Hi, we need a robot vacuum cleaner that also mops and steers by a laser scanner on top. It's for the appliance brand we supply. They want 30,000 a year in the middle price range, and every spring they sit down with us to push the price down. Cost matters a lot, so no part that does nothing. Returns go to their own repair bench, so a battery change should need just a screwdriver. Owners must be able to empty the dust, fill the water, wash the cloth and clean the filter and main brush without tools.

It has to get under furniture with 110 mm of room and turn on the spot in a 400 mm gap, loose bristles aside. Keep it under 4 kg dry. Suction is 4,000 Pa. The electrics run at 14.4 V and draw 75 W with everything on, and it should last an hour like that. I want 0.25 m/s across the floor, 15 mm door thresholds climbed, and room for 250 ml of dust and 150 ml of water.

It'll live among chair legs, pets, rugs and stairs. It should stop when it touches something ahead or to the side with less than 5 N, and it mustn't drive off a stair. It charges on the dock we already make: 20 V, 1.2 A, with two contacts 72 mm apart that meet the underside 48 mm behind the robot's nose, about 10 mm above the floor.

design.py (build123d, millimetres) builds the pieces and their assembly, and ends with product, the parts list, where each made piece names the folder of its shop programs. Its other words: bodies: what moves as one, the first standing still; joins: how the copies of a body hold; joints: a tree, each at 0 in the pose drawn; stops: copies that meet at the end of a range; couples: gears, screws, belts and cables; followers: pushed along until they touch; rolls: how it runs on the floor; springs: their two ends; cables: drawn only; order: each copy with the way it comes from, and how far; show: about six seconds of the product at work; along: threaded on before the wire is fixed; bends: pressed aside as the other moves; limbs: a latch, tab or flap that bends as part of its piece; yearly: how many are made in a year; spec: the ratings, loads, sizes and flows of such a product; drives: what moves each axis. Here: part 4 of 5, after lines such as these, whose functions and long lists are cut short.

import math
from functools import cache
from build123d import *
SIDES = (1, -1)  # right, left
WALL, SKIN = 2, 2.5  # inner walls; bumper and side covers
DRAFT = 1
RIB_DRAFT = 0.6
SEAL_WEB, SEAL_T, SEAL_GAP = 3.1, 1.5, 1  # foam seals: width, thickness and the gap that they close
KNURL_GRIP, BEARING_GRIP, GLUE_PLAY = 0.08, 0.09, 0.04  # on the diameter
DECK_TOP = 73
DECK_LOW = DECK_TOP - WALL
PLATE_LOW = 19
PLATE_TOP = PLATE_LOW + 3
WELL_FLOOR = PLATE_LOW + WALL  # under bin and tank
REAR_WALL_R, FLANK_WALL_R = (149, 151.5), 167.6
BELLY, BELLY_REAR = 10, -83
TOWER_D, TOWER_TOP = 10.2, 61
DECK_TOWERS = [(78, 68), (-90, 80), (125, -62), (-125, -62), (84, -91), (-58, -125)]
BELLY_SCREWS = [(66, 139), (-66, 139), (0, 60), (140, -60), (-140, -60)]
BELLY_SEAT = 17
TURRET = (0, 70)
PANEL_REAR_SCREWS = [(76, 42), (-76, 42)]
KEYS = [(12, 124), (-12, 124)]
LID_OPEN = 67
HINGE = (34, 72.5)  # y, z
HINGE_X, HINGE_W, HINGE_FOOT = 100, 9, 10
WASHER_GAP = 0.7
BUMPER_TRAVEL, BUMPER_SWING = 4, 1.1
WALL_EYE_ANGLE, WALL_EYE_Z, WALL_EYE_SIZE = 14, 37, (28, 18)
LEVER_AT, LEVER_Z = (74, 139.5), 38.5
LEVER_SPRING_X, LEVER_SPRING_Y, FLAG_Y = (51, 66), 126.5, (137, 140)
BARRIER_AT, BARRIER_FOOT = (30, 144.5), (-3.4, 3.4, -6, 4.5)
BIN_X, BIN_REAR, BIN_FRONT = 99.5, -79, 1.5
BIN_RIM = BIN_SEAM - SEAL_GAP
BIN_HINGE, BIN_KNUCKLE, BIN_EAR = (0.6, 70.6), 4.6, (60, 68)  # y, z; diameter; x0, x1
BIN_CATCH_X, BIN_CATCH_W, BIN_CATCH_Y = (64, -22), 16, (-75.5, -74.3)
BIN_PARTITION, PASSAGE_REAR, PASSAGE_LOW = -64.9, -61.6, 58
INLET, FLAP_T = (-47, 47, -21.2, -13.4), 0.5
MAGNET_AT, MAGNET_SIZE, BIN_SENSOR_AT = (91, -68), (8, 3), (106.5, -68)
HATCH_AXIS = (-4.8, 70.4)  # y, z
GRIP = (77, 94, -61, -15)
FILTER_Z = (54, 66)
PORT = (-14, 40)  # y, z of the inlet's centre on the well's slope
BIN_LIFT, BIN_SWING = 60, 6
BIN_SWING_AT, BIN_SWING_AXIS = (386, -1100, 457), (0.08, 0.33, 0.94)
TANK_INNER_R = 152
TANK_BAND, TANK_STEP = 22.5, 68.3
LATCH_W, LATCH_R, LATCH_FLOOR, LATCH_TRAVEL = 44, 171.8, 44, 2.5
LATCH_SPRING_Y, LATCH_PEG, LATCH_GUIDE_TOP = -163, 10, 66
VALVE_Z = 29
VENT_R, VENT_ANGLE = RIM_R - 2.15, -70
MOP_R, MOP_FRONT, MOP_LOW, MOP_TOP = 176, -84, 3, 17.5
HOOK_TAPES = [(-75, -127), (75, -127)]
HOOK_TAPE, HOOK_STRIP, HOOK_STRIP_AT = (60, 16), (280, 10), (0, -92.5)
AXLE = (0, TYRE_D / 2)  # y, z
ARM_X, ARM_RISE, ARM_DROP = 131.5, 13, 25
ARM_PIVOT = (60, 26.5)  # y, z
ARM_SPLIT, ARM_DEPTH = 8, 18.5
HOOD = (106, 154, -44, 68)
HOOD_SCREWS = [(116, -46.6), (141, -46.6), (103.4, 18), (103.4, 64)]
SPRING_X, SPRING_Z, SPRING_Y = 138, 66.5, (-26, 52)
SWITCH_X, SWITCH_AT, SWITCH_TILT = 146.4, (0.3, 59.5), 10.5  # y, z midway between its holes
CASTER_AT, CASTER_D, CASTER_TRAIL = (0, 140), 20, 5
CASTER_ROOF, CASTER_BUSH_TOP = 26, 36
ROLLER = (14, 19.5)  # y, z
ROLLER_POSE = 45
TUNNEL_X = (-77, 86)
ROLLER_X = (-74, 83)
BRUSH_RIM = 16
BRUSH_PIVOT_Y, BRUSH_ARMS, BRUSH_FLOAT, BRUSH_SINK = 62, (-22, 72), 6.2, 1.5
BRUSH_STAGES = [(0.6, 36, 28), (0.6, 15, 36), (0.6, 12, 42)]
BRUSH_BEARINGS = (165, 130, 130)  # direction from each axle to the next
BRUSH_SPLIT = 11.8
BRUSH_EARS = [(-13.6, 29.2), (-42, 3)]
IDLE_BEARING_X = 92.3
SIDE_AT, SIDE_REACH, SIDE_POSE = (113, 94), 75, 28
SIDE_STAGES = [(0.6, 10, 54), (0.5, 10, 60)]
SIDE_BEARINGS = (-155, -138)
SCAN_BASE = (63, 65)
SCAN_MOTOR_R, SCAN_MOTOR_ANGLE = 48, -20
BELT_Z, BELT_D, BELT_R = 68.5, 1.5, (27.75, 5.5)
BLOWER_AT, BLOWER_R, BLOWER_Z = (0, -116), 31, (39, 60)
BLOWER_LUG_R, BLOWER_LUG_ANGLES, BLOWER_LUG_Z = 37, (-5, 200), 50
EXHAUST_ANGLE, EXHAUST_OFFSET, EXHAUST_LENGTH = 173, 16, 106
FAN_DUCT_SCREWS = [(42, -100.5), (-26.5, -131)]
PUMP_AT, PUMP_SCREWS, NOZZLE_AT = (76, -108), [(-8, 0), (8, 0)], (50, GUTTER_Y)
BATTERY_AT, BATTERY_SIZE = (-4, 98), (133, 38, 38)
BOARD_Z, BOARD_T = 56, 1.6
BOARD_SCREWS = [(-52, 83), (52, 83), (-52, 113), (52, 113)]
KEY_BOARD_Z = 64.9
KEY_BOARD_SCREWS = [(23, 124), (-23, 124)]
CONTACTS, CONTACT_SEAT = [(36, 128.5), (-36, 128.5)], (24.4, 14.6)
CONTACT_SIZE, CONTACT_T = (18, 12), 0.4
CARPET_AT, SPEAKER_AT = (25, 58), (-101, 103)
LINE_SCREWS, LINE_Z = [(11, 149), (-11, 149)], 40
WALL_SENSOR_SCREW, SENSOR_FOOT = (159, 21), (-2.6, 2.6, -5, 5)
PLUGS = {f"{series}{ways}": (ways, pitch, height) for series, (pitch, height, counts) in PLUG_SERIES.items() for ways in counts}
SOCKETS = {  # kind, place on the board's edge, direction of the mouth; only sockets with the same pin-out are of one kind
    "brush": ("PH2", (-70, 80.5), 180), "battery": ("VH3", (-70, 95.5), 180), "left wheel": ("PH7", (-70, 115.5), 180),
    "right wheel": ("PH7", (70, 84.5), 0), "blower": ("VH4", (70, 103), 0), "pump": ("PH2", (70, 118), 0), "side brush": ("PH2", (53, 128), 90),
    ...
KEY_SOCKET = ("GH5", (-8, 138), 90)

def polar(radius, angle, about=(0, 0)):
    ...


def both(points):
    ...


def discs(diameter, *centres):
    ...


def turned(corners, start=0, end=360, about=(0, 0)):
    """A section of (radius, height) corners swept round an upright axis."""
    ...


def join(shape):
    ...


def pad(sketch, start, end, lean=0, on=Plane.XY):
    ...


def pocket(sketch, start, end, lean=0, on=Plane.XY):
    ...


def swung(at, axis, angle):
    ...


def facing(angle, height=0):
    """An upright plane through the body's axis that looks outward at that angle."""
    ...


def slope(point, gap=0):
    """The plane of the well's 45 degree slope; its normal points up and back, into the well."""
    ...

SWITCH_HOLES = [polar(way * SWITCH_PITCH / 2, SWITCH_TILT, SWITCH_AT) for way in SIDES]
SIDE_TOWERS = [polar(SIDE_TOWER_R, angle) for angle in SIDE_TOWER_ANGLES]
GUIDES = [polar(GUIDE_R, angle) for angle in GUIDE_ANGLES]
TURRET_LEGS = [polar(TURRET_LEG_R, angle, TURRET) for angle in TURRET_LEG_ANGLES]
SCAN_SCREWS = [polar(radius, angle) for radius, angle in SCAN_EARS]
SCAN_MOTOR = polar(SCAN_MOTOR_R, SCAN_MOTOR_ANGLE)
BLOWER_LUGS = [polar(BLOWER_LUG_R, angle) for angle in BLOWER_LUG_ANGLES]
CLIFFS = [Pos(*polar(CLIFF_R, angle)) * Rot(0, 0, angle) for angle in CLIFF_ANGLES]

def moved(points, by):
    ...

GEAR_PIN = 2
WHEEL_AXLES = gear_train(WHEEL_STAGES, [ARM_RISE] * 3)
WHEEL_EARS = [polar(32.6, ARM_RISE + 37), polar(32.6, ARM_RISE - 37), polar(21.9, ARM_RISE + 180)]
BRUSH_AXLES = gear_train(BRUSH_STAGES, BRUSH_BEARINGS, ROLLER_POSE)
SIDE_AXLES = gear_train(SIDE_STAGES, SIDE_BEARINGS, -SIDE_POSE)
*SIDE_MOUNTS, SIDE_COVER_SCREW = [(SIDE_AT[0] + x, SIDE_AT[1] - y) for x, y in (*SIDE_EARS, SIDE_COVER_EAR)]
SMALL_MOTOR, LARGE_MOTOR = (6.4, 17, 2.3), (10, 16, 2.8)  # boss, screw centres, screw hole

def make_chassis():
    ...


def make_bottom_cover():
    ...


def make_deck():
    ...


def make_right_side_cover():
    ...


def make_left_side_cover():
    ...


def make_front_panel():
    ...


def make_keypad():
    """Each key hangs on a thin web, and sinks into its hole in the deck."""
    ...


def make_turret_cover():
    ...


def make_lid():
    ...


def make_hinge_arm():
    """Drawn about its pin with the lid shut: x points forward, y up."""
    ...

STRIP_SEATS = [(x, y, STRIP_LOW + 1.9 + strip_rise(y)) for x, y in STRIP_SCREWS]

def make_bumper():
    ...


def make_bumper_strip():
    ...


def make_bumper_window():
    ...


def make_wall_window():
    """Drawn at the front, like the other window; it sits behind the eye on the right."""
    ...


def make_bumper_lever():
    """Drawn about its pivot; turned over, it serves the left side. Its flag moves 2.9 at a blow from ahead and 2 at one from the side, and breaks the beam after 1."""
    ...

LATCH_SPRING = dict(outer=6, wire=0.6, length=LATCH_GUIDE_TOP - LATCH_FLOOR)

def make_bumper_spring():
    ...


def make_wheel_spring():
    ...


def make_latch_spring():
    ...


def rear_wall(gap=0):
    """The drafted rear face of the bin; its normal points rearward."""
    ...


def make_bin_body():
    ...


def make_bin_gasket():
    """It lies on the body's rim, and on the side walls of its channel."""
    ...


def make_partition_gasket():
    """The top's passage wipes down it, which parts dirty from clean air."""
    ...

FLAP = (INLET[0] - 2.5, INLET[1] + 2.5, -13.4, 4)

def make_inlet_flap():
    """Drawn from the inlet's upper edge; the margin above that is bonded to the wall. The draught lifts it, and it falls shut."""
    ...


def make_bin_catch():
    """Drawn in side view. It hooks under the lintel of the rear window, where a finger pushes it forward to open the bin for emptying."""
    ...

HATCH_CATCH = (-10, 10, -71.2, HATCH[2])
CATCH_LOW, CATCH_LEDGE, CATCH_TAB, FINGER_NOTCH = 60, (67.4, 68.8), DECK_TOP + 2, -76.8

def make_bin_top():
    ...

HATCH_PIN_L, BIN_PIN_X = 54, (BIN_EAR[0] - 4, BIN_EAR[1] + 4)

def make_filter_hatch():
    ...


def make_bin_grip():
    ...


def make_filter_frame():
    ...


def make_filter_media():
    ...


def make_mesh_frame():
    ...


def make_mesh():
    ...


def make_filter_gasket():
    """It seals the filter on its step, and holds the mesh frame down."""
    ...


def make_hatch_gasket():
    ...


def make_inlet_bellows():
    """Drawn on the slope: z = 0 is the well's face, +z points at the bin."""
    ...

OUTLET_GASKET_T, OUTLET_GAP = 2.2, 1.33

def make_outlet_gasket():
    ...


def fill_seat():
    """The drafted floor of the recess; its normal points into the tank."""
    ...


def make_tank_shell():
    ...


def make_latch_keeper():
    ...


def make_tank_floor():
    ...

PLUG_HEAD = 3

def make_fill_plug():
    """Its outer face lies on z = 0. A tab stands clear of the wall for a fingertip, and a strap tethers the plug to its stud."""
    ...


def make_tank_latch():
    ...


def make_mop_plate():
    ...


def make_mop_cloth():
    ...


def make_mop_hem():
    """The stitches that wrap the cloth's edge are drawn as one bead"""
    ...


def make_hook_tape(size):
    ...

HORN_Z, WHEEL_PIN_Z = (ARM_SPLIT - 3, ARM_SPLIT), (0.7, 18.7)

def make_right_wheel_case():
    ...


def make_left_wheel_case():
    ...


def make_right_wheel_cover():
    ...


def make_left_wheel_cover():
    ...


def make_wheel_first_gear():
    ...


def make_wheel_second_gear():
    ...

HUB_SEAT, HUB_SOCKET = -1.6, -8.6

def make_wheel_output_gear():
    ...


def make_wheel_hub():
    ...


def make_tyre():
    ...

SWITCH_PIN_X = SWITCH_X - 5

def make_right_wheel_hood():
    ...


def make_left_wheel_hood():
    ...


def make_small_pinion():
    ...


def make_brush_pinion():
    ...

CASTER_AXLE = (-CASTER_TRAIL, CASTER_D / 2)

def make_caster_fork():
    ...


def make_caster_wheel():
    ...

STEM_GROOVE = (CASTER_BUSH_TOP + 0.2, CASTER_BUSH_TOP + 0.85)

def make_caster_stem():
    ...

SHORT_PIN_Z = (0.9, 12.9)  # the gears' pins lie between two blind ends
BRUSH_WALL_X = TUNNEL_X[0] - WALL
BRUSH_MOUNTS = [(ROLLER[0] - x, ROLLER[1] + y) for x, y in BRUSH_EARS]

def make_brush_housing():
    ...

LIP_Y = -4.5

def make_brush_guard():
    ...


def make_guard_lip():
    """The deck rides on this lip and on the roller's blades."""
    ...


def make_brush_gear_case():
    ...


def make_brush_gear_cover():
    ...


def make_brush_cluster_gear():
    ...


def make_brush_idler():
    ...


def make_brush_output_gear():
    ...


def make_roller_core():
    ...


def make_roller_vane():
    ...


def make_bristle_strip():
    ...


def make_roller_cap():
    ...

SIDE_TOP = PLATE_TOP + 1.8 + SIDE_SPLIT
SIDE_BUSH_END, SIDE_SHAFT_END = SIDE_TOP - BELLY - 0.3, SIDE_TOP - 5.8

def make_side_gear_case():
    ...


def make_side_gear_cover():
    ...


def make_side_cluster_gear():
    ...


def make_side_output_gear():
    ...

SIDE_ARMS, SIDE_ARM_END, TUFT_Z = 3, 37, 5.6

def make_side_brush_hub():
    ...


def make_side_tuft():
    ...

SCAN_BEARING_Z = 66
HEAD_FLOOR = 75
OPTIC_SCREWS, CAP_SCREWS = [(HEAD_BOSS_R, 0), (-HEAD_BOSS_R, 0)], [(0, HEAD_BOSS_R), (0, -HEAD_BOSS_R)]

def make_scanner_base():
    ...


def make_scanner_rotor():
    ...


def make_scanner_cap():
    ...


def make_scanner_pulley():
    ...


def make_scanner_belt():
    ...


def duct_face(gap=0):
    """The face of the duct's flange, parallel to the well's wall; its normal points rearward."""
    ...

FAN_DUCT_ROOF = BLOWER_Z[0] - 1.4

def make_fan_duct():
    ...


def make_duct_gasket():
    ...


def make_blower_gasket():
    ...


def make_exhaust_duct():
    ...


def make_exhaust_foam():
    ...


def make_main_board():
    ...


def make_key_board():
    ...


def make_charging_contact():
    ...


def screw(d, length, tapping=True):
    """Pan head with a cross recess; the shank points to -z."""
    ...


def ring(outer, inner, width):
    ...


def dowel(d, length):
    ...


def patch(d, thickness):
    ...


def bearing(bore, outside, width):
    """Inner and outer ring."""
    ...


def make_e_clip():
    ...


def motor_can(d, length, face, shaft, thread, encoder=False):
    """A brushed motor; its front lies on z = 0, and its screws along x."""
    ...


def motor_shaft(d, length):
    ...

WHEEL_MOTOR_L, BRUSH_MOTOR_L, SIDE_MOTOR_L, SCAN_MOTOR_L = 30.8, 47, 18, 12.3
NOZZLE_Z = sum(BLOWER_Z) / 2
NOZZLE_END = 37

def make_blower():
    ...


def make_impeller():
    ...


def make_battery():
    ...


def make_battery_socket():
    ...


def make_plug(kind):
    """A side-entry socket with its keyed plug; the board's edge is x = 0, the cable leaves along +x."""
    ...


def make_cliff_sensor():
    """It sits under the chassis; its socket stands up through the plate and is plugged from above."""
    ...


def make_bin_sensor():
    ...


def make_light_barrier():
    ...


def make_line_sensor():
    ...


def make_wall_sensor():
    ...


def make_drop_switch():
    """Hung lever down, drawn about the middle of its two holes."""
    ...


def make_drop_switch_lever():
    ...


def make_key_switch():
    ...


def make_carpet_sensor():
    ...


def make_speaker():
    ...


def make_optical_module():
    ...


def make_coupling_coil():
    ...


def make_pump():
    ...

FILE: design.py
def make_tank_valve():
    """Drawn as the probe holds its lips open."""
    with BuildPart() as valve:
        join(turned([(1.25, -0.6), (4.7, -0.6), (4.7, 0), (3.75, 0), (3.75, 1.9), (4.4, 2.1), (3.2, 4), (2.1, 7), (1.25, 7)]))
    return valve.part


PROBE = 9.5


def make_water_elbow():
    with BuildPart() as elbow:
        join(turned([(0, -9), (3 - GLUE_PLAY / 2, -9), (3 - GLUE_PLAY / 2, 0), (1.5, 0), (1.5, PROBE - 1), (1.1, PROBE), (0, PROBE)]))
        pad(discs(3, (0, -6.5)), 0, 8, on=Plane.YZ)
        pocket(discs(1.4), -7, PROBE)
        pocket(discs(1.4, (0, -6.5)), 0, 8, on=Plane.YZ)
    return elbow.part


def make_drip_nozzle():
    with BuildPart() as nozzle:
        join(turned([(0.7, PLATE_LOW - 1), (2 - GLUE_PLAY / 2, PLATE_LOW - 1), (2 - GLUE_PLAY / 2, PLATE_TOP + 1), (3, PLATE_TOP + 1), (3, PLATE_TOP + 2), (1.5, PLATE_TOP + 2), (1.5, PLATE_TOP + 6), (0.7, PLATE_TOP + 6)]))
    return nozzle.part


# ---------------------------------------------------------------- places

HOME, FLIP = Location(), Rot(180, 0, 0)
NAMES = {1: "right", -1: "left"}


LID = swung((0, *HINGE), (1, 0, 0), -LID_OPEN)
BIN = swung(BIN_SWING_AT, BIN_SWING_AXIS, BIN_SWING) * Pos(0, 0, BIN_LIFT)
FLAP_PLACE = Location(slope((INLET[3], INLET[3] + 57.1 + 1.8 * math.sqrt(2))))
WIPER_PLACE = Pos(0, BIN_PARTITION + 1.9, BIN_RIM - 0.55) * Rot(90 + RIB_DRAFT, 0, 0) * Pos(0, 0, -2)
BRUSH_BOX = Location(Plane((BRUSH_WALL_X, *ROLLER), x_dir=(0, -1, 0), z_dir=(-1, 0, 0)))
ROLLER_PLACE = swung((0, *ROLLER), (1, 0, 0), ROLLER_POSE)
SIDE_BOX = Location(Plane((*SIDE_AT, SIDE_TOP), x_dir=(1, 0, 0), z_dir=(0, 0, -1)))
SCANNER, CASTER, BLOWER = Pos(*TURRET), Pos(*CASTER_AT), Pos(*BLOWER_AT)
SIDE_BRUSH = Pos(*SIDE_AT) * Rot(0, 0, SIDE_POSE)
EXHAUST = BLOWER * Location(facing(EXHAUST_ANGLE, NOZZLE_Z)) * Pos(-EXHAUST_OFFSET, 0, NOZZLE_END - 4)
SCAN_DRIVE = SCANNER * Pos(*SCAN_MOTOR, SCAN_BASE[0]) * Rot(0, 0, SCAN_MOTOR_ANGLE + 90)
BOARD_TOP, KEY_BOARD_TOP = BOARD_Z + BOARD_T, KEY_BOARD_Z + BOARD_T


def along_x(x, y, z, way=1):
    """z of the piece points along x, or against it."""
    return Location(Plane((x, y, z), x_dir=(0, way, 0), z_dir=(way, 0, 0)))


def along_y(x, y, z, way=1):
    return Location(Plane((x, y, z), x_dir=(-way, 0, 0), z_dir=(0, way, 0)))


def arm(side):
    return along_x(side * ARM_X, *AXLE)


def switch_place(side):
    return along_x(side * SWITCH_X, *SWITCH_AT) * Rot(0, 0, SWITCH_TILT)


def in_arm(side, x=0, y=0, angle=0, z=0):
    return arm(side) * Pos(x, y) * Rot(0, 0, angle) * (HOME if side > 0 else FLIP) * Pos(0, 0, z)


def in_box(box, x=0, y=0, angle=0, z=0):
    return box * Pos(x, y, z) * Rot(0, 0, angle)


def wheel_motor(side):
    return in_arm(side, *WHEEL_AXLES[3][:2], ARM_RISE + 90 * side)


BRUSH_DRIVE = in_box(BRUSH_BOX, *BRUSH_AXLES[3][:2], BRUSH_BEARINGS[2] + 90)
SIDE_DRIVE = in_box(SIDE_BOX, *SIDE_AXLES[2][:2], SIDE_BEARINGS[1] + 90)


def upward(z, points):
    return [Pos(x, y, z) * FLIP for x, y in points]


def downward(z, points):
    return [Pos(x, y, z) for x, y in points]


def on_motor(place, face):
    return [place * Pos(way * face[1] / 2, 0, WALL) for way in SIDES]


def socket_place(socket, z):
    return Pos(*socket[1], z) * Rot(0, 0, socket[2])


def sockets_of(kind):
    return [socket_place(s, BOARD_TOP) for s in SOCKETS.values() if s[0] == kind] + [socket_place(KEY_SOCKET, KEY_BOARD_TOP)] * (kind == KEY_SOCKET[0])


SCREWS = {
    "Screw 2.6x9.5": {
        "shell": upward(TOWER_TOP - WALL, DECK_TOWERS),
        "side covers": upward(TOWER_TOP - WALL, both(SIDE_TOWERS)),
        "hoods": upward(PLATE_LOW, both(HOOD_SCREWS)),
        "fan duct": upward(PLATE_LOW, FAN_DUCT_SCREWS),
        "pump": upward(PLATE_LOW, moved(PUMP_SCREWS, PUMP_AT)),
        "belly": upward(BELLY_SEAT, BELLY_SCREWS),
        "blower": downward(BLOWER_LUG_Z + 2.5, moved(BLOWER_LUGS, BLOWER_AT)),
        "line sensor": downward(LINE_Z + 2, LINE_SCREWS),
        **{f"{NAMES[side]} hub": [in_arm(side, z=HUB_SOCKET - WALL) * FLIP] for side in SIDES},
    },
    "Screw 2.2x9.5": {
        "side drive": upward(PLATE_LOW, SIDE_MOUNTS),
        "sensors": upward(PLATE_LOW, both([BARRIER_AT]) + [WALL_SENSOR_SCREW, BIN_SENSOR_AT]),
        **{f"{NAMES[side]} case": [in_arm(side, *ear, z=ARM_SPLIT + WALL) for ear in WHEEL_EARS] for side in SIDES},
    },
    "Screw 2.2x6.5": {
        "panel": upward(DECK_LOW, GUIDES + PANEL_REAR_SCREWS),
        "turret": upward(DECK_LOW, TURRET_LEGS),
        "scanner": upward(SCAN_BASE[0], moved(SCAN_SCREWS, TURRET)),
        "key board": upward(KEY_BOARD_Z, KEY_BOARD_SCREWS),
        "strip": [Pos(*seat) * FLIP for seat in STRIP_SEATS],
        "levers": downward(LEVER_Z + 2.2, both([LEVER_AT])),
        "board": downward(BOARD_TOP, BOARD_SCREWS),
        "brush cover": [in_box(BRUSH_BOX, *ear, z=BRUSH_SPLIT + 1.8) for ear in BRUSH_EARS],
        "brush drive": [along_x(TUNNEL_X[0] + 0.22 - (z - BRUSH_RIM) * math.tan(math.radians(RIB_DRAFT)), y, z) for y, z in BRUSH_MOUNTS],
        "optics": downward(HEAD_FLOOR + 2, moved(OPTIC_SCREWS, TURRET)),
        "scanner cap": downward(HEAD_FLOOR + 1.6, moved(CAP_SCREWS, TURRET)),
        "side brush": upward(SIDE_TOP - SIDE_SHAFT_END - 1.5, [SIDE_AT]),
        "side cover": upward(PLATE_TOP, [SIDE_COVER_SCREW]),
    },
    "Screw M2x4": {
        **{f"{NAMES[side]} motor": on_motor(wheel_motor(side), SMALL_MOTOR) for side in SIDES},
        "side motor": on_motor(SIDE_DRIVE, SMALL_MOTOR),
        "scanner motor": on_motor(SCAN_DRIVE, SMALL_MOTOR),
    },
    "Screw M2.5x5": {"brush motor": on_motor(BRUSH_DRIVE, LARGE_MOTOR)},
}
GEAR_PINS = {
    "Pin 2x18": [in_arm(side, *axle[:2], z=WHEEL_PIN_Z[0]) for side in SIDES for axle in WHEEL_AXLES[1:3]],
    "Pin 2x12": [in_box(BRUSH_BOX, *axle[:2], z=SHORT_PIN_Z[0]) for axle in BRUSH_AXLES[1:3]] + [in_box(SIDE_BOX, *SIDE_AXLES[1][:2], z=SHORT_PIN_Z[0])]
    + [along_x(side * SWITCH_PIN_X, *hole, side) for side in SIDES for hole in SWITCH_HOLES],
}
WHEEL_BEARINGS = [in_arm(side, z=1) for side in SIDES] + [in_box(BRUSH_BOX, z=1)]


def copies(shape, places):
    return [place * shape for place in places]


def screws_of(size, *sizes):
    return copies(screw(*sizes), [place for group in SCREWS[size].values() for place in group])


if __name__ == "__main__":
    assembly = Compound(children=[
        HOME * make_chassis(),  # Chassis-1
        HOME * make_bottom_cover(),  # Bottom cover-1
        HOME * make_deck(),  # Deck-1
        HOME * make_right_side_cover(),  # Right side cover-1
        HOME * make_left_side_cover(),  # Left side cover-1
        HOME * make_front_panel(),  # Front panel-1
        HOME * make_keypad(),  # Keypad-1
        SCANNER * make_turret_cover(),  # Turret cover-1
        LID * make_lid(),  # Lid-1
        *copies(make_hinge_arm(), [LID * along_x(side * HINGE_X, *HINGE) for side in SIDES]),  # Hinge arm
        *copies(dowel(3, 20), [along_x(side * HINGE_X - 10, *HINGE) for side in SIDES]),  # Hinge pin
        *copies(ring(7, 3.2, WASHER_GAP), [along_x(side * HINGE_X + HINGE_W / 2, *HINGE) for side in SIDES]),  # Wave washer
        HOME * make_bumper(),  # Bumper-1
        HOME * make_bumper_strip(),  # Bumper strip-1
        HOME * make_bumper_window(),  # Bumper window-1
        Rot(0, 0, WALL_EYE_ANGLE - 90) * make_wall_window(),  # Wall window-1
        *copies(make_bumper_lever(), [Pos(side * LEVER_AT[0], LEVER_AT[1], LEVER_Z) * Rot(0, 90 - 90 * side, 0) for side in SIDES]),  # Bumper lever
        *copies(make_bumper_spring(), [along_x(side * LEVER_SPRING_X[0], LEVER_SPRING_Y, LEVER_Z, side) for side in SIDES]),  # Bumper spring
        *copies(ring(6, 2.7, 0.5), downward(LEVER_Z + 1.7, both([LEVER_AT]))),  # Washer
        *copies(make_light_barrier(), downward(0, both([BARRIER_AT]))),  # Light barrier
        BIN * make_bin_body(),  # Bin body-1
        BIN * make_bin_top(),  # Bin top-1
        BIN * make_filter_hatch(),  # Filter hatch-1
        *copies(dowel(2, HATCH_PIN_L), [BIN * along_x(side * (BIN_X - HATCH_PIN_L), *HATCH_AXIS, side) for side in SIDES]),  # Hatch pin
        *copies(dowel(2, BIN_PIN_X[1] - BIN_PIN_X[0]), [BIN * along_x(side * BIN_PIN_X[0], *BIN_HINGE, side) for side in SIDES]),  # Bin pin
        *copies(make_bin_catch(), [BIN * along_x(x, 0, 0) for x in BIN_CATCH_X]),  # Bin catch
        BIN * Pos(0, 0, BIN_RIM) * make_bin_gasket(),  # Bin gasket-1
        BIN * WIPER_PLACE * make_partition_gasket(),  # Partition gasket-1
        BIN * FLAP_PLACE * make_inlet_flap(),  # Inlet flap-1
        BIN * Pos(*MAGNET_AT, WELL_FLOOR + 2) * patch(*MAGNET_SIZE),  # Bin magnet-1
        Pos(*BIN_SENSOR_AT) * make_bin_sensor(),  # Bin sensor-1
        *copies(make_bin_grip(), [BIN * Pos(side * (GRIP[0] + GRIP[1]) / 2, (GRIP[2] + GRIP[3]) / 2) for side in SIDES]),  # Bin grip
        BIN * make_filter_frame(),  # Filter frame-1
        BIN * make_filter_media(),  # Filter media-1
        BIN * Pos(0, 0, FILTER_Z[0] - SEAL_T) * make_filter_gasket(),  # Filter gasket-1
        BIN * Pos(0, 0, DECK_LOW + 0.02 - SEAL_T) * make_hatch_gasket(),  # Hatch gasket-1
        BIN * make_mesh_frame(),  # Mesh frame-1
        BIN * make_mesh(),  # Mesh-1
        Location(slope(PORT)) * make_inlet_bellows(),  # Inlet bellows-1
        Location(rear_wall(OUTLET_GAP - OUTLET_GASKET_T)) * make_outlet_gasket(),  # Outlet gasket-1
        HOME * make_tank_shell(),  # Tank shell-1
        HOME * make_tank_floor(),  # Tank floor-1
        HOME * make_latch_keeper(),  # Latch keeper-1
        HOME * make_tank_latch(),  # Tank latch-1
        Pos(0, LATCH_SPRING_Y, LATCH_FLOOR) * make_latch_spring(),  # Latch spring-1
        Location(fill_seat()) * Rot(-DRAFT, 0, 0) * Pos(0, 0, -PLUG_HEAD) * make_fill_plug(),  # Fill plug-1
        along_y(0, -TANK_INNER_R - 0.2, VALVE_Z, -1) * make_tank_valve(),  # Tank valve-1
        Pos(*polar(VENT_R, VENT_ANGLE), TANK_STEP) * patch(4, 0.2),  # Vent membrane-1
        HOME * make_mop_plate(),  # Mop plate-1
        HOME * make_mop_cloth(),  # Mop cloth-1
        HOME * make_mop_hem(),  # Mop hem-1
        *copies(make_hook_tape(HOOK_TAPE), downward(MOP_LOW, HOOK_TAPES)),  # Hook tape
        Pos(*HOOK_STRIP_AT, MOP_LOW) * make_hook_tape(HOOK_STRIP),  # Hook strip-1
        HOME * make_right_wheel_hood(),  # Right wheel hood-1
        HOME * make_left_wheel_hood(),  # Left wheel hood-1
        arm(1) * make_right_wheel_case(),  # Right wheel case-1
        arm(-1) * make_left_wheel_case(),  # Left wheel case-1
        arm(1) * make_right_wheel_cover(),  # Right wheel cover-1
        arm(-1) * make_left_wheel_cover(),  # Left wheel cover-1
        *copies(make_wheel_first_gear(), [in_arm(side, *WHEEL_AXLES[2]) for side in SIDES]),  # Wheel first gear
        *copies(make_wheel_second_gear(), [in_arm(side, *WHEEL_AXLES[1]) for side in SIDES]),  # Wheel second gear
        *copies(make_wheel_output_gear(), [in_arm(side) for side in SIDES]),  # Wheel output gear
        *copies(make_wheel_hub(), [in_arm(side) for side in SIDES]),  # Wheel hub
        *copies(make_tyre(), [in_arm(side) for side in SIDES]),  # Tyre
        *copies(motor_can(24.4, WHEEL_MOTOR_L, SMALL_MOTOR, 2, 2, encoder=True), [wheel_motor(side) for side in SIDES]),  # Wheel motor
        *copies(motor_shaft(2, 7), [in_arm(side, *WHEEL_AXLES[3]) for side in SIDES]),  # Wheel motor shaft
        *copies(make_small_pinion(), [in_arm(side, *WHEEL_AXLES[3]) for side in SIDES] + [in_box(SIDE_BOX, *SIDE_AXLES[2])]),  # Small pinion
        *copies(bearing(10, 19, 5)[0], WHEEL_BEARINGS),  # Output bearing inner
        *copies(bearing(10, 19, 5)[1], WHEEL_BEARINGS),  # Output bearing outer
        *copies(dowel(4, 50), [along_x(side * (HOOD[0] - 1.8), *ARM_PIVOT, side) for side in SIDES]),  # Arm pin
        *copies(make_wheel_spring(), [along_y(side * SPRING_X, SPRING_Y[0], SPRING_Z) for side in SIDES]),  # Wheel spring
        *copies(make_drop_switch(), [switch_place(side) for side in SIDES]),  # Drop switch
        *copies(make_drop_switch_lever(), [switch_place(side) for side in SIDES]),  # Drop switch lever
        CASTER * make_caster_fork(),  # Caster fork-1
        CASTER * along_x(0, *CASTER_AXLE) * make_caster_wheel(),  # Caster wheel-1
        CASTER * along_x(-10, *CASTER_AXLE) * dowel(2, 20),  # Caster axle-1
        CASTER * make_caster_stem(),  # Caster stem-1
        CASTER * Pos(0, 0, STEM_GROOVE[0] + 0.02) * make_e_clip(),  # E-clip-1
        HOME * make_brush_housing(),  # Brush housing-1
        HOME * make_brush_guard(),  # Brush guard-1
        Pos(ROLLER_X[0] + 2.1, LIP_Y) * make_guard_lip(),  # Guard lip-1
        BRUSH_BOX * make_brush_gear_case(),  # Brush gear case-1
        BRUSH_BOX * make_brush_gear_cover(),  # Brush gear cover-1
        in_box(BRUSH_BOX, *BRUSH_AXLES[0]) * make_brush_output_gear(),  # Brush output gear-1
        in_box(BRUSH_BOX, *BRUSH_AXLES[1]) * make_brush_idler(),  # Brush idler-1
        in_box(BRUSH_BOX, *BRUSH_AXLES[2]) * make_brush_cluster_gear(),  # Brush cluster gear-1
        in_box(BRUSH_BOX, *BRUSH_AXLES[3]) * make_brush_pinion(),  # Brush pinion-1
        BRUSH_DRIVE * motor_can(27.7, BRUSH_MOTOR_L, LARGE_MOTOR, 2.3, 2.5),  # Brush motor-1
        BRUSH_DRIVE * motor_shaft(2.3, 8),  # Brush motor shaft-1
        ROLLER_PLACE * along_x(ROLLER_X[0], *ROLLER) * make_roller_core(),  # Roller core-1
        *copies(make_roller_vane(), [ROLLER_PLACE * along_x(ROLLER_X[0], *ROLLER) * Rot(0, 0, angle) for angle in (0, 180)]),  # Roller vane
        *copies(make_bristle_strip(), [ROLLER_PLACE * along_x(ROLLER_X[0], *ROLLER) * Rot(0, 0, angle) for angle in (90, 270)]),  # Bristle strip
        *copies(make_roller_cap(), [ROLLER_PLACE * along_x(x, *ROLLER, way) for x, way in zip(ROLLER_X, (-1, 1))]),  # Roller cap
        along_x(IDLE_BEARING_X - 6, *ROLLER) * dowel(3, 10),  # Roller pin-1
        along_x(IDLE_BEARING_X, *ROLLER) * bearing(3, 10, 4)[0],  # Idle bearing inner-1
        along_x(IDLE_BEARING_X, *ROLLER) * bearing(3, 10, 4)[1],  # Idle bearing outer-1
        SIDE_BOX * make_side_gear_case(),  # Side gear case-1
        SIDE_BOX * make_side_gear_cover(),  # Side gear cover-1
        in_box(SIDE_BOX, *SIDE_AXLES[0]) * make_side_output_gear(),  # Side output gear-1
        in_box(SIDE_BOX, *SIDE_AXLES[1]) * make_side_cluster_gear(),  # Side cluster gear-1
        SIDE_DRIVE * motor_can(24.4, SIDE_MOTOR_L, SMALL_MOTOR, 2, 2),  # Side motor-1
        SIDE_DRIVE * motor_shaft(2, 7),  # Side motor shaft-1
        SIDE_BRUSH * make_side_brush_hub(),  # Side brush hub-1

        *copies(make_side_tuft(), [SIDE_BRUSH * Rot(0, 0, 360 * k / SIDE_ARMS) for k in range(SIDE_ARMS)]),  # Side tuft
        SCANNER * make_scanner_base(),  # Scanner base-1
        SCANNER * make_scanner_rotor(),  # Scanner rotor-1
        SCANNER * make_scanner_cap(),  # Scanner cap-1
        SCANNER * make_optical_module(),  # Optical module-1
        SCANNER * make_coupling_coil(),  # Coupling coil-1
        SCANNER * Pos(0, 0, SCAN_BEARING_Z) * bearing(20, 32, 7)[0],  # Scanner bearing inner-1
        SCANNER * Pos(0, 0, SCAN_BEARING_Z) * bearing(20, 32, 7)[1],  # Scanner bearing outer-1
        SCAN_DRIVE * motor_can(24.4, SCAN_MOTOR_L, SMALL_MOTOR, 2, 2),  # Scanner motor-1
        SCAN_DRIVE * motor_shaft(2, 7.5),  # Scanner motor shaft-1
        SCANNER * Pos(*SCAN_MOTOR, BELT_Z) * make_scanner_pulley(),  # Scanner pulley-1
        SCANNER * Pos(0, 0, BELT_Z) * make_scanner_belt(),  # Scanner belt-1
        HOME * make_fan_duct(),  # Fan duct-1
        Location(duct_face(-SEAL_T)) * make_duct_gasket(),  # Duct gasket-1
        BLOWER * Pos(0, 0, FAN_DUCT_ROOF) * make_blower_gasket(),  # Blower gasket-1
        BLOWER * make_blower(),  # Blower-1
        BLOWER * make_impeller(),  # Impeller-1
        EXHAUST * make_exhaust_duct(),  # Exhaust duct-1
        EXHAUST * Pos(0, 0, EXHAUST_LENGTH - 8) * make_exhaust_foam(),  # Exhaust foam-1
        Pos(*PUMP_AT) * make_pump(),  # Pump-1
        along_y(0, 0.2 - REAR_WALL_R[1], VALVE_Z, -1) * make_water_elbow(),  # Water elbow-1
        Pos(*NOZZLE_AT) * make_drip_nozzle(),  # Drip nozzle-1
        Pos(*BATTERY_AT, BELLY + WALL) * make_battery(),  # Battery-1
        HOME * make_battery_socket(),  # Battery socket-1
        Pos(0, 0, BOARD_Z) * make_main_board(),  # Main board-1
        Pos(0, 0, KEY_BOARD_Z) * make_key_board(),  # Key board-1
        *copies(make_key_switch(), downward(KEY_BOARD_TOP, KEYS)),  # Key switch
        *copies(make_plug("PH2"), sockets_of("PH2")),  # Plug PH2
        *copies(make_plug("PH3"), sockets_of("PH3")),  # Plug PH3
        *copies(make_plug("PH7"), sockets_of("PH7")),  # Plug PH7
        *copies(make_plug("GH2"), sockets_of("GH2")),  # Plug GH2
        *copies(make_plug("GH3"), sockets_of("GH3")),  # Plug GH3
        *copies(make_plug("GH4"), sockets_of("GH4")),  # Plug GH4
        *copies(make_plug("GH5"), sockets_of("GH5")),  # Plug GH5
        *copies(make_plug("GH7"), sockets_of("GH7")),  # Plug GH7
        *copies(make_plug("GH8"), sockets_of("GH8")),  # Plug GH8
        *copies(make_plug("VH3"), sockets_of("VH3")),  # Plug VH3
        *copies(make_plug("VH4"), sockets_of("VH4")),  # Plug VH4
        *copies(make_charging_contact(), downward(BELLY - CONTACT_T, CONTACTS)),  # Charging contact
        *copies(make_cliff_sensor(), CLIFFS),  # Cliff sensor
        HOME * make_line_sensor(),  # Line sensor-1
        HOME * make_wall_sensor(),  # Wall sensor-1
        Pos(*CARPET_AT, BELLY + WALL) * make_carpet_sensor(),  # Carpet sensor-1
        Pos(*SPEAKER_AT, PLATE_TOP + 1) * make_speaker(),  # Speaker-1
        *copies(dowel(GEAR_PIN, 18), GEAR_PINS["Pin 2x18"]),  # Pin 2x18
        *copies(dowel(GEAR_PIN, 12), GEAR_PINS["Pin 2x12"]),  # Pin 2x12
        *screws_of("Screw 2.6x9.5", 2.6, 9.5),  # Screw 2.6x9.5
        *screws_of("Screw 2.2x9.5", 2.2, 9.5),  # Screw 2.2x9.5
        *screws_of("Screw 2.2x6.5", 2.2, 6.5),  # Screw 2.2x6.5
        *screws_of("Screw M2x4", 2, 4, False),  # Screw M2x4
        *screws_of("Screw M2.5x5", 2.5, 5, False),  # Screw M2.5x5
    ])


# ---------------------------------------------------------------- product

BLACK, CHARCOAL, GREY, SMOKE = "#232325 plastic", "#2e2e31 plastic", "#50535a plastic", "#4a4d53 plastic"
IVORY, TAUPE, RUBBER = "#ece8dc plastic", "#8a847e plastic", "black rubber"
ACETAL = "acetal (POM)"
MADE = {
    ("ABS V0", BLACK): ["Chassis", "Bottom cover", "Deck"],  # round the cells and the boards
    ("PC", BLACK): ["Hinge arm"],
    ("ABS", BLACK): ["Right wheel hood", "Left wheel hood", "Wheel hub", "Brush housing", "Fan duct", "Scanner base", "Scanner rotor", "Latch keeper", "Roller core"],
    ("ABS", CHARCOAL): ["Lid", "Front panel", "Turret cover", "Bumper", "Bumper strip", "Brush guard", "Filter frame", "Mesh frame"],
    ("ABS", GREY): ["Right side cover", "Left side cover", "Tank shell", "Tank floor"],
    ("ABS", "#43464a plastic"): ["Mop plate"],
    ("ABS", TAUPE): ["Tank latch"],
    ("ABS", "#5c5b59 plastic"): ["Bin grip"],
    ("ABS", "#1260d8 plastic"): ["Scanner cap"],
    ("PC", SMOKE): ["Bin body", "Bin top", "Filter hatch", "Bin catch"],
    ("PC", "#1a0d10 plastic"): ["Bumper window", "Wall window"],
    ("PA6-GF30", "#3a3c40 plastic"): ["Right wheel case", "Left wheel case", "Right wheel cover", "Left wheel cover"],
    ("PA6", "#3a3c40 plastic"): ["Brush gear case", "Brush gear cover", "Side gear case", "Side gear cover", "Caster fork"],
    ("PA6", BLACK): ["Side brush hub"],
    ("PA6", "#ddd3b4 plastic"): ["Wheel second gear", "Brush idler", "Side cluster gear"],
    (ACETAL, IVORY): ["Wheel first gear", "Wheel output gear", "Brush cluster gear", "Brush output gear", "Side output gear", "Roller cap", "Bumper lever", "Caster wheel"],
    ("TPE", RUBBER): ["Tyre"],
    ("TPE", "#1260d8 rubber"): ["Roller vane"],
    ("rubber EPDM", RUBBER): ["Inlet bellows", "Inlet flap", "Exhaust duct", "Guard lip"],
    ("silicone", "dark grey rubber"): ["Keypad", "Fill plug"],
    ("foam", "black foam"): ["Outlet gasket", "Duct gasket", "Blower gasket", "Filter gasket", "Hatch gasket", "Bin gasket", "Partition gasket", "Exhaust foam"],
    ("fabric", "white fabric"): ["Mop cloth"],
    ("spring steel", "steel"): ["Wheel spring", "Bumper spring"],
    ("stainless steel 304", "stainless steel"): ["Latch spring"],
    ("cold-heading steel C10C", "zinc steel"): ["Caster stem"],
    ("brass C360", "brass"): ["Scanner pulley", "Small pinion", "Brush pinion"],
    ("brass C260", "nickel"): ["Charging contact"],
    ("FR4", "green"): ["Main board", "Key board"],
}


def unit(name, material, finish, grams, **more):
    return {"bought": name, "material": material, "finish": finish, "grams": grams, **more}


def motor(piece, name, grams, face, thread, pitch):
    holes = [{"male": False, "d": thread, "pitch": pitch, "from": [way * face[1] / 2, 0, 0], "to": [way * face[1] / 2, 0, -3.6]} for way in SIDES]
    return {piece: unit(name, "steel", "zinc steel", grams, threads=holes), f"{piece} shaft": unit(name, "steel", "steel", 0.13 * thread)}


BLOWER_NAME = "brushless DC fan motor in its scroll, with driver, 14.4 V 45 W, 30000 rpm, 4000 Pa"
SWITCH_NAME = "subminiature microswitch with 54 mm lever, 13 x 6, 3 A"
BOUGHT = {
    **motor("Wheel motor", "brushed DC motor 370 with magnetic encoder, 12 V, 6000 rpm", 56, SMALL_MOTOR, 2, 0.4),
    **motor("Brush motor", "brushed DC motor 395, 12 V, 9500 rpm", 96, LARGE_MOTOR, 2.5, 0.45),
    **motor("Side motor", "brushed DC motor 320, 12 V, 7000 rpm", 30, SMALL_MOTOR, 2, 0.4),
    **motor("Scanner motor", "brushed DC motor 300, 5 V, 2400 rpm", 22, SMALL_MOTOR, 2, 0.4),
    "Blower": unit(BLOWER_NAME, "PBT-GF30", "light grey plastic", 115),
    "Impeller": unit(BLOWER_NAME, "PBT-GF30", BLACK, 35),
    "Battery": unit("lithium-ion battery pack 14.4 V 6400 mAh, eight 18650 cells, with protection board, thermistor and blade plug", "PVC", "blue plastic", 410),
    "Battery socket": unit("blade connector socket for a battery pack, 3 terminals, 10 A", "PA6", "black plastic", 2),
    "Pump": unit("diaphragm water pump 12 V 1 W, 20 ml/min", "PP", "white plastic", 32),
    "Tank valve": unit("self-closing slit valve for a 7 mm hole, opened by a 3 mm probe", "silicone", "white rubber", 0.3),
    "Vent membrane": unit("watertight vent membrane 4 mm on a self-adhesive polyester ring", "PET", "white", 0.01),
    "Water elbow": unit("bulkhead elbow with 3 mm probe, barbed for 3 mm tube", "ABS", IVORY, 0.4),
    "Drip nozzle": unit("barbed drip nozzle for 3 mm tube", "ABS", IVORY, 0.2),
    "Optical module": unit("laser triangulation range module, class 1, 5 V, with turning coil", "aluminium", "black plastic", 34),
    "Coupling coil": unit("inductive power and data coupling with index sensor, 5 V", "copper", "copper", 7),
    "Scanner belt": unit("round drive belt 1.5 mm, endless, 200 long", "polyurethane", RUBBER, 0.4, flexible=True),
    "Line sensor": unit("structured-line obstacle sensor with dock receiver, 5 V", "PC", "black plastic", 9),
    "Wall sensor": unit("infrared wall distance sensor, 3.3 V", "PC", "#0c0c0e plastic", 5),
    "Cliff sensor": unit("infrared cliff sensor with socket, 3.3 V", "PC", "#0c0c0e plastic", 2),
    "Carpet sensor": unit("ultrasonic carpet sensor 16 mm, 300 kHz, 5 V", "aluminium", "aluminium", 4),
    "Light barrier": unit("slotted light barrier with foot, 3.3 V", "PC", "black plastic", 1.5),
    "Bin sensor": unit("Hall sensor with foot, 3.3 V, worked by a magnet through the wall", "PC", "black plastic", 1),
    "Drop switch": unit(SWITCH_NAME, "PBT-GF30", "black plastic", 0.5),
    "Drop switch lever": unit(SWITCH_NAME, "stainless spring steel 301", "stainless steel", 0.1),
    "Key switch": unit("sealed key switch 6 x 6 x 5, surface mount, 2.5 N", "PBT-GF30", "black plastic", 0.3),
    "Speaker": unit("voice loudspeaker 28 x 5 with mylar cone, 8 ohm, 1 W", "steel", "zinc steel", 5.5),
    **{f"Plug {kind}": unit(f"JST {kind[:2]} side-entry socket with keyed plug, {kind[2]} ways", "PA6", IVORY, 0.2 * int(kind[2])) for kind in PLUGS},
    "Filter media": unit("washable pleated filter pack 127 x 42 x 10", "PET", "white", 6),
    "Mesh": unit("woven nylon mesh, 0.25 mm", "PA6", "light grey", 0.6),
    "Bristle strip": unit("nylon strip brush, 157 long", "PA6", "black plastic", 4),
    "Side tuft": unit("nylon bristle tuft, 44 long", "PA6", "black plastic", 0.4, flexible=True),
    "Hook tape": unit("hook-and-loop tape 60 x 16, self-adhesive hook half with sew-on loop half", "PA6", "black", 0.6),
    "Hook strip": unit("hook-and-loop tape 280 x 10, self-adhesive hook half with sew-on loop half", "PA6", "black", 1.7),
    "Mop hem": unit("polyester overlock yarn", "fabric", "light grey fabric", 1.5),
    "Bin magnet": unit("neodymium disc magnet 8 x 3, nickel-plated", "steel", "nickel", 1.1),
    **{f"{name} bearing {ring}": {"bought": f"BEARING {size}"} for name, size in (("Output", 6800), ("Idle", 623), ("Scanner", 6804)) for ring in ("inner", "outer")},
    **{piece: {"bought": f"ISO2338 {size}"} for piece, size in (("Hinge pin", "3x20"), ("Roller pin", "3x10"), ("Pin 2x18", "2x18"), ("Pin 2x12", "2x12"))},
    "Arm pin": unit("steel pin 4 x 50, knurled at one end", "steel", "steel", 4.9),
    "Hatch pin": unit("stainless steel pin 2 x 54", "stainless steel 304", "stainless steel", 1.3),
    "Bin pin": unit("stainless steel pin 2 x 16", "stainless steel 304", "stainless steel", 0.4),
    "Caster axle": unit("steel pin 2 x 20, knurled at one end", "steel", "steel", 0.5),
    **{size: {"bought": f"{'ISO7045' if 'M' in size else 'TAPPING'} {size[6:]}"} for size in SCREWS},
    "Wave washer": unit("wave washer 3.2 x 7 x 0.25, free height 1.2, 50 N at 0.7", "stainless spring steel 301", "stainless steel", 0.06),
    "Washer": {"bought": "ISO7089 M2.5"},
    "E-clip": {"bought": "DIN6799 3.2"},
}


def screws(*groups):
    """The copies in the named groups of screws."""
    listed = [(size, group) for size, table in SCREWS.items() for group, places in table.items() for _ in places]
    return [f"{size}-{[s for s, _ in listed[:k + 1]].count(size)}" for k, (size, group) in enumerate(listed) if group in groups]


def one(*pieces):
    return [f"{piece}-1" for piece in pieces]


def all_of(piece, count):
    return [f"{piece}-{k + 1}" for k in range(count)]


def point(place, *local):
    return [round(v, 3) for v in (place * Pos(*(local or (0, 0, 0)))).position]


def heading(place, *local):
    return [round(v, 5) for v in (place * Pos(*local)).position - place.position]


def hinge(name, on, at, axis, limits=None, **more):
    return {"name": name, "type": "hinge", "on": on, "moves": name, "at": list(at), "axis": list(axis), **({"range": limits} if limits else {}), **more}


def limb(name, of, low, high, at, axis, bend):
    return {"name": name, "of": of, "box": [list(map(min, low, high)), list(map(max, low, high))], "at": list(at), "axis": list(axis), "range": [0, bend]}


def meshes(bodies, parts, stages):
    """Couples down a gear train, from the output to the motor."""
    return [{"follows": bodies[k + 1], "drive": bodies[k], "ratio": -wheel / pinion, "between": [parts[k + 1], parts[k]]} for k, (_, pinion, wheel) in enumerate(stages)]


def put(names, way=None, travel=30, **more):
    names = [names] if isinstance(names, str) else names
    return {"put": names, **({"from": list(way), "travel": travel} if way else {}), **more}


UP, DOWN, RIGHT, LEFT, AHEAD, BEHIND = (0, 0, 1), (0, 0, -1), (1, 0, 0), (-1, 0, 0), (0, 1, 0), (0, -1, 0)
BIN_UP, BIN_DOWN = heading(BIN, *UP), heading(BIN, *DOWN)
MAIN_PLUGS = [f"Plug {kind}-{k + 1}" for kind in PLUGS for k in range(sum(s[0] == kind for s in SOCKETS.values()))]
KEY_PLUG = f"Plug {KEY_SOCKET[0]}-{len(sockets_of(KEY_SOCKET[0]))}"
CATCH_BEND, BIN_CATCH_BEND, FLAP_LIFT, TONGUE_BEND, BIN_OPEN = 8, 8, 45, 2, 90
ROLLER_TILT, MOP_TILT = 8.5, 2
BIN_SEATED = {"bin.turn": -BIN_SWING, "bin.slide": -BIN_LIFT}

bodies = {
    "frame": ["Chassis-1"],
    "lid": ["Lid-1", *all_of("Hinge arm", 2), *all_of("Wave washer", 2)],
    "bumper": one("Bumper", "Bumper strip", "Bumper window", "Wall window") + screws("strip"),
    "bin": one("Bin body", "Bin gasket", "Partition gasket", "Inlet flap", "Bin magnet"),
    "bin top": one("Bin top", "Filter frame", "Filter media", "Filter gasket", "Mesh frame", "Mesh") + all_of("Bin grip", 2) + all_of("Bin catch", 2) + all_of("Hatch pin", 2) + all_of("Bin pin", 2),
    "hatch": one("Filter hatch", "Hatch gasket"),
    "tank": one("Tank shell", "Tank floor", "Latch keeper", "Latch spring", "Fill plug", "Tank valve", "Vent membrane", "Mop plate", "Mop cloth", "Mop hem", "Hook strip") + all_of("Hook tape", 2),
    "latch": one("Tank latch"),
    "caster": one("Caster fork", "Caster axle", "Caster stem", "E-clip"),
    "caster wheel": one("Caster wheel"),
    "brush deck": one("Brush housing", "Brush guard", "Guard lip", "Brush gear case", "Brush gear cover", "Brush motor", "Idle bearing outer") + ["Output bearing outer-3", "Pin 2x12-1", "Pin 2x12-2"]
    + screws("brush cover", "brush drive", "brush motor"),
    "main brush": one("Roller core", "Brush output gear", "Roller pin", "Idle bearing inner") + all_of("Roller vane", 2) + all_of("Bristle strip", 2) + all_of("Roller cap", 2) + ["Output bearing inner-3"],
    "brush idler": one("Brush idler"),
    "brush cluster": one("Brush cluster gear"),
    "brush rotor": one("Brush motor shaft", "Brush pinion"),
    "side brush": one("Side output gear", "Side brush hub") + all_of("Side tuft", SIDE_ARMS) + screws("side brush"),
    "side cluster": one("Side cluster gear"),
    "side rotor": ["Side motor shaft-1", "Small pinion-3"],
    "scanner": one("Scanner rotor", "Scanner cap", "Optical module", "Scanner bearing outer") + screws("optics", "scanner cap"),
    "scanner rotor": one("Scanner motor shaft", "Scanner pulley"),
    "blower": one("Impeller"),
}
joints = [
    hinge("lid", "frame", (0, *HINGE), RIGHT, [0, LID_OPEN], after=BIN_SEATED, holds_by=["Wave washer-1", "Deck-1"]),
    {"name": "bin", "type": "turn-slide", "on": "frame", "moves": "bin", "at": list(BIN_SWING_AT), "axis": list(UP), "about": list(BIN_SWING_AXIS),
     "range": {"slide": [-BIN_LIFT, 0], "turn": [-BIN_SWING, 0]}, "after": {"bin.turn": -BIN_SWING}, "comes_out": True, "holds_by": "hand"},
    hinge("bin top", "bin", point(BIN, 0, *BIN_HINGE), heading(BIN, *LEFT), [0, BIN_OPEN], after={f"{name} bin catch": BIN_CATCH_BEND for name in NAMES.values()}, holds_by=one("Bin catch", "Bin body")),
    hinge("hatch", "bin top", point(BIN, 0, *HATCH_AXIS), heading(BIN, *LEFT), [0, 95], after={"hatch catch": CATCH_BEND}, holds_by=one("Filter hatch", "Bin top")),
    {"name": "bumper", "type": "turn-slide", "on": "frame", "moves": "bumper", "at": [*GUIDES[0], DECK_TOP + 1], "axis": list(BEHIND), "about": list(UP),
     "range": {"slide": [0, BUMPER_TRAVEL], "turn": [-BUMPER_SWING, BUMPER_SWING]}},
    {"name": "tank", "type": "slide", "on": "frame", "moves": "tank", "at": [0, -160, 40], "axis": list(BEHIND), "range": [0, 100], "comes_out": True, "after": {"latch": LATCH_TRAVEL}, "holds_by": ["Tank latch-1", "Deck-1"]},
    {"name": "latch", "type": "slide", "on": "tank", "moves": "latch", "at": [0, LATCH_SPRING_Y, 66], "axis": list(DOWN), "range": [0, LATCH_TRAVEL]},
    hinge("caster", "frame", (*CASTER_AT, CASTER_ROOF), UP),
    hinge("caster wheel", "caster", point(CASTER, 0, *CASTER_AXLE), RIGHT),
    hinge("brush deck", "frame", (0, BRUSH_PIVOT_Y, BRUSH_RIM), LEFT, [-BRUSH_SINK, BRUSH_FLOAT], holds_by="load", lifted=True),
    hinge("main brush", "brush deck", (0, *ROLLER), RIGHT),
    *(hinge(name, "brush deck", point(BRUSH_BOX, *axle[:2], 6), RIGHT) for name, axle in zip(("brush idler", "brush cluster", "brush rotor"), BRUSH_AXLES[1:])),
    *(hinge(name, "frame", point(SIDE_BOX, *axle[:2], 6), UP) for name, axle in zip(("side brush", "side cluster", "side rotor"), SIDE_AXLES)),
    hinge("scanner", "frame", (*TURRET, BELT_Z), UP),
    hinge("scanner rotor", "frame", point(SCANNER, *SCAN_MOTOR, BELT_Z), UP),
    hinge("blower", "frame", (*BLOWER_AT, BLOWER_Z[1]), UP),
]
couples = [
    *meshes(["main brush", "brush idler", "brush cluster", "brush rotor"], one("Brush output gear", "Brush idler", "Brush cluster gear", "Brush pinion"), BRUSH_STAGES),
    *meshes(["side brush", "side cluster", "side rotor"], ["Side output gear-1", "Side cluster gear-1", "Small pinion-3"], SIDE_STAGES),
    {"follows": "scanner rotor", "drive": "scanner", "between": one("Scanner pulley", "Scanner rotor"), "belt": "Scanner belt-1"},
]
# Ratings at the joint: motor torque x ratio x 0.9 a stage. The peaks of wheels and main brush are those at the board's current limits.
drives = [
    {"joint": "main brush", "by": one("Brush motor", "Brush motor shaft"), "rated": 0.06, "peak": 0.1, "speed": 7400},
    {"joint": "side brush", "by": one("Side motor", "Side motor shaft"), "rated": 0.04, "peak": 0.2, "speed": 1100},
    {"joint": "scanner", "by": one("Scanner motor", "Scanner motor shaft"), "rated": 0.002, "peak": 0.008, "speed": 2160},
    {"joint": "blower", "by": one("Blower", "Impeller"), "rated": 0.011, "peak": 0.018, "speed": 180000},
]
joins = [
    *(["Lid-1", copy, "weld"] for copy in all_of("Hinge arm", 2)),
    *([pane, "Bumper-1", "glue"] for pane in one("Bumper window", "Wall window")),
    *([copy, "Bin body-1", "glue"] for copy in one("Bin gasket", "Partition gasket", "Inlet flap", "Bin magnet")),
    *([copy, "Bin top-1", "weld"] for copy in all_of("Bin grip", 2) + all_of("Bin catch", 2)),
    *([pin, "Bin top-1", "glue"] for pin in all_of("Hatch pin", 2) + all_of("Bin pin", 2)),
    [*one("Filter media", "Filter frame"), "glue"],
    [*one("Mesh", "Mesh frame"), "glue"],
    [*one("Mesh frame", "Bin top"), "glue"],
    [*one("Filter gasket", "Filter frame"), "glue"],
    [*one("Hatch gasket", "Filter hatch"), "glue"],
    [*one("Inlet bellows", "Deck"), "glue"],
    [*one("Outlet gasket", "Deck"), "glue"],
    [*one("Tank floor", "Tank shell"), "weld"],
    [*one("Latch keeper", "Tank shell"), "weld"],
    [*one("Fill plug", "Tank shell"), "press"],
    [*one("Tank valve", "Tank shell"), "press"],
    [*one("Vent membrane", "Tank shell"), "glue"],
    [*one("Mop plate", "Tank floor"), "snap"],
    # both halves of each tape are drawn as one; the cloth peels off between them for washing
    *([tape, other, how] for tape in [*all_of("Hook tape", 2), "Hook strip-1"] for other, how in (("Mop plate-1", "glue"), ("Mop cloth-1", "sew"))),
    [*one("Mop hem", "Mop cloth"), "sew"],
    [*one("Caster stem", "Caster fork"), "press"],
    [*one("Caster axle", "Caster fork"), "press"],
    [*one("Brush guard", "Brush housing"), "snap"],
    [*one("Guard lip", "Brush guard"), "press"],
    *([pin, "Brush gear case-1", "press"] for pin in ("Pin 2x12-1", "Pin 2x12-2", "Output bearing outer-3")),
    ["Output bearing inner-3", "Brush output gear-1", "press"],
    [*one("Brush pinion", "Brush motor shaft"), "glue"],
    *([cap, "Roller core-1", "press"] for cap in all_of("Roller cap", 2)),
    ["Roller pin-1", "Roller cap-2", "press"],
    [*one("Idle bearing inner", "Roller pin"), "press"],
    ["Pin 2x12-3", "Side gear case-1", "press"],
    ["Small pinion-3", "Side motor shaft-1", "glue"],
    *([tuft, "Side brush hub-1", "glue"] for tuft in all_of("Side tuft", SIDE_ARMS)),
    [*one("Scanner bearing inner", "Scanner base"), "glue"],
    [*one("Scanner bearing outer", "Scanner rotor"), "glue"],
    [*one("Coupling coil", "Scanner base"), "glue"],
    [*one("Scanner pulley", "Scanner motor shaft"), "glue"],
    *([gasket, "Fan duct-1", "glue"] for gasket in one("Blower gasket", "Duct gasket")),
    [*one("Fan duct", "Chassis"), "glue"],  # bedded in sealant, then screwed down
    [*one("Exhaust duct", "Blower"), "press"],
    [*one("Exhaust foam", "Exhaust duct"), "press"],
    *([copy, "Chassis-1", "glue"] for copy in one("Water elbow", "Drip nozzle", "Speaker", "Carpet sensor", "Battery socket") + all_of("Charging contact", 2) + all_of("Cliff sensor", 4)),
    # only the socket is soldered; its plug, drawn in one with it, pulls out
    *([plug, "Main board-1", "solder"] for plug in MAIN_PLUGS),
    *([copy, "Key board-1", "solder"] for copy in [KEY_PLUG, *all_of("Key switch", 2)]),
]
stops = [
    {"joint": "lid", "at": 0, "between": one("Hinge arm", "Front panel")},
    {"joint": "lid", "at": LID_OPEN, "between": one("Hinge arm", "Deck")},
    {"joint": "brush deck", "at": -BRUSH_SINK, "between": one("Brush housing", "Bottom cover")},
    {"joint": "brush deck", "at": BRUSH_FLOAT, "between": one("Brush housing", "Chassis")},
    {"joint": "bumper.slide", "at": BUMPER_TRAVEL, "between": one("Bumper", "Chassis")},  # its swing ends on the chassis' ribs too
    {"joint": "latch", "at": 0, "between": one("Tank latch", "Latch keeper")},
    {"joint": "latch", "at": LATCH_TRAVEL, "between": one("Tank latch", "Tank shell")},
]
springs = [{"copy": "Latch spring-1", "from": ["tank", [0, LATCH_SPRING_Y, LATCH_FLOOR]], "to": ["latch", [0, LATCH_SPRING_Y, LATCH_FLOOR + LATCH_SPRING["length"]]]}]
# Latches, tongues and the flap bend as part of their pieces.
limbs = [
    limb("hatch catch", "Filter hatch-1", (HATCH_CATCH[0], HATCH_CATCH[2] - 1, CATCH_LOW + 1.4), (HATCH_CATCH[1], HATCH_CATCH[2] + 2.4, CATCH_TAB + 1),
         point(BIN, 0, HATCH_CATCH[2] + 1.5, CATCH_LOW + 0.6), heading(BIN, *LEFT), CATCH_BEND),
    limb("inlet flap", "Inlet flap-1", (FLAP[0] - 1, FLAP[2] - 1, -1), (FLAP[1] + 1, 0, 2), point(BIN * FLAP_PLACE, 0, 0, FLAP_T / 2), heading(BIN, *LEFT), FLAP_LIFT),
]
followers, wheel_modules = [], []
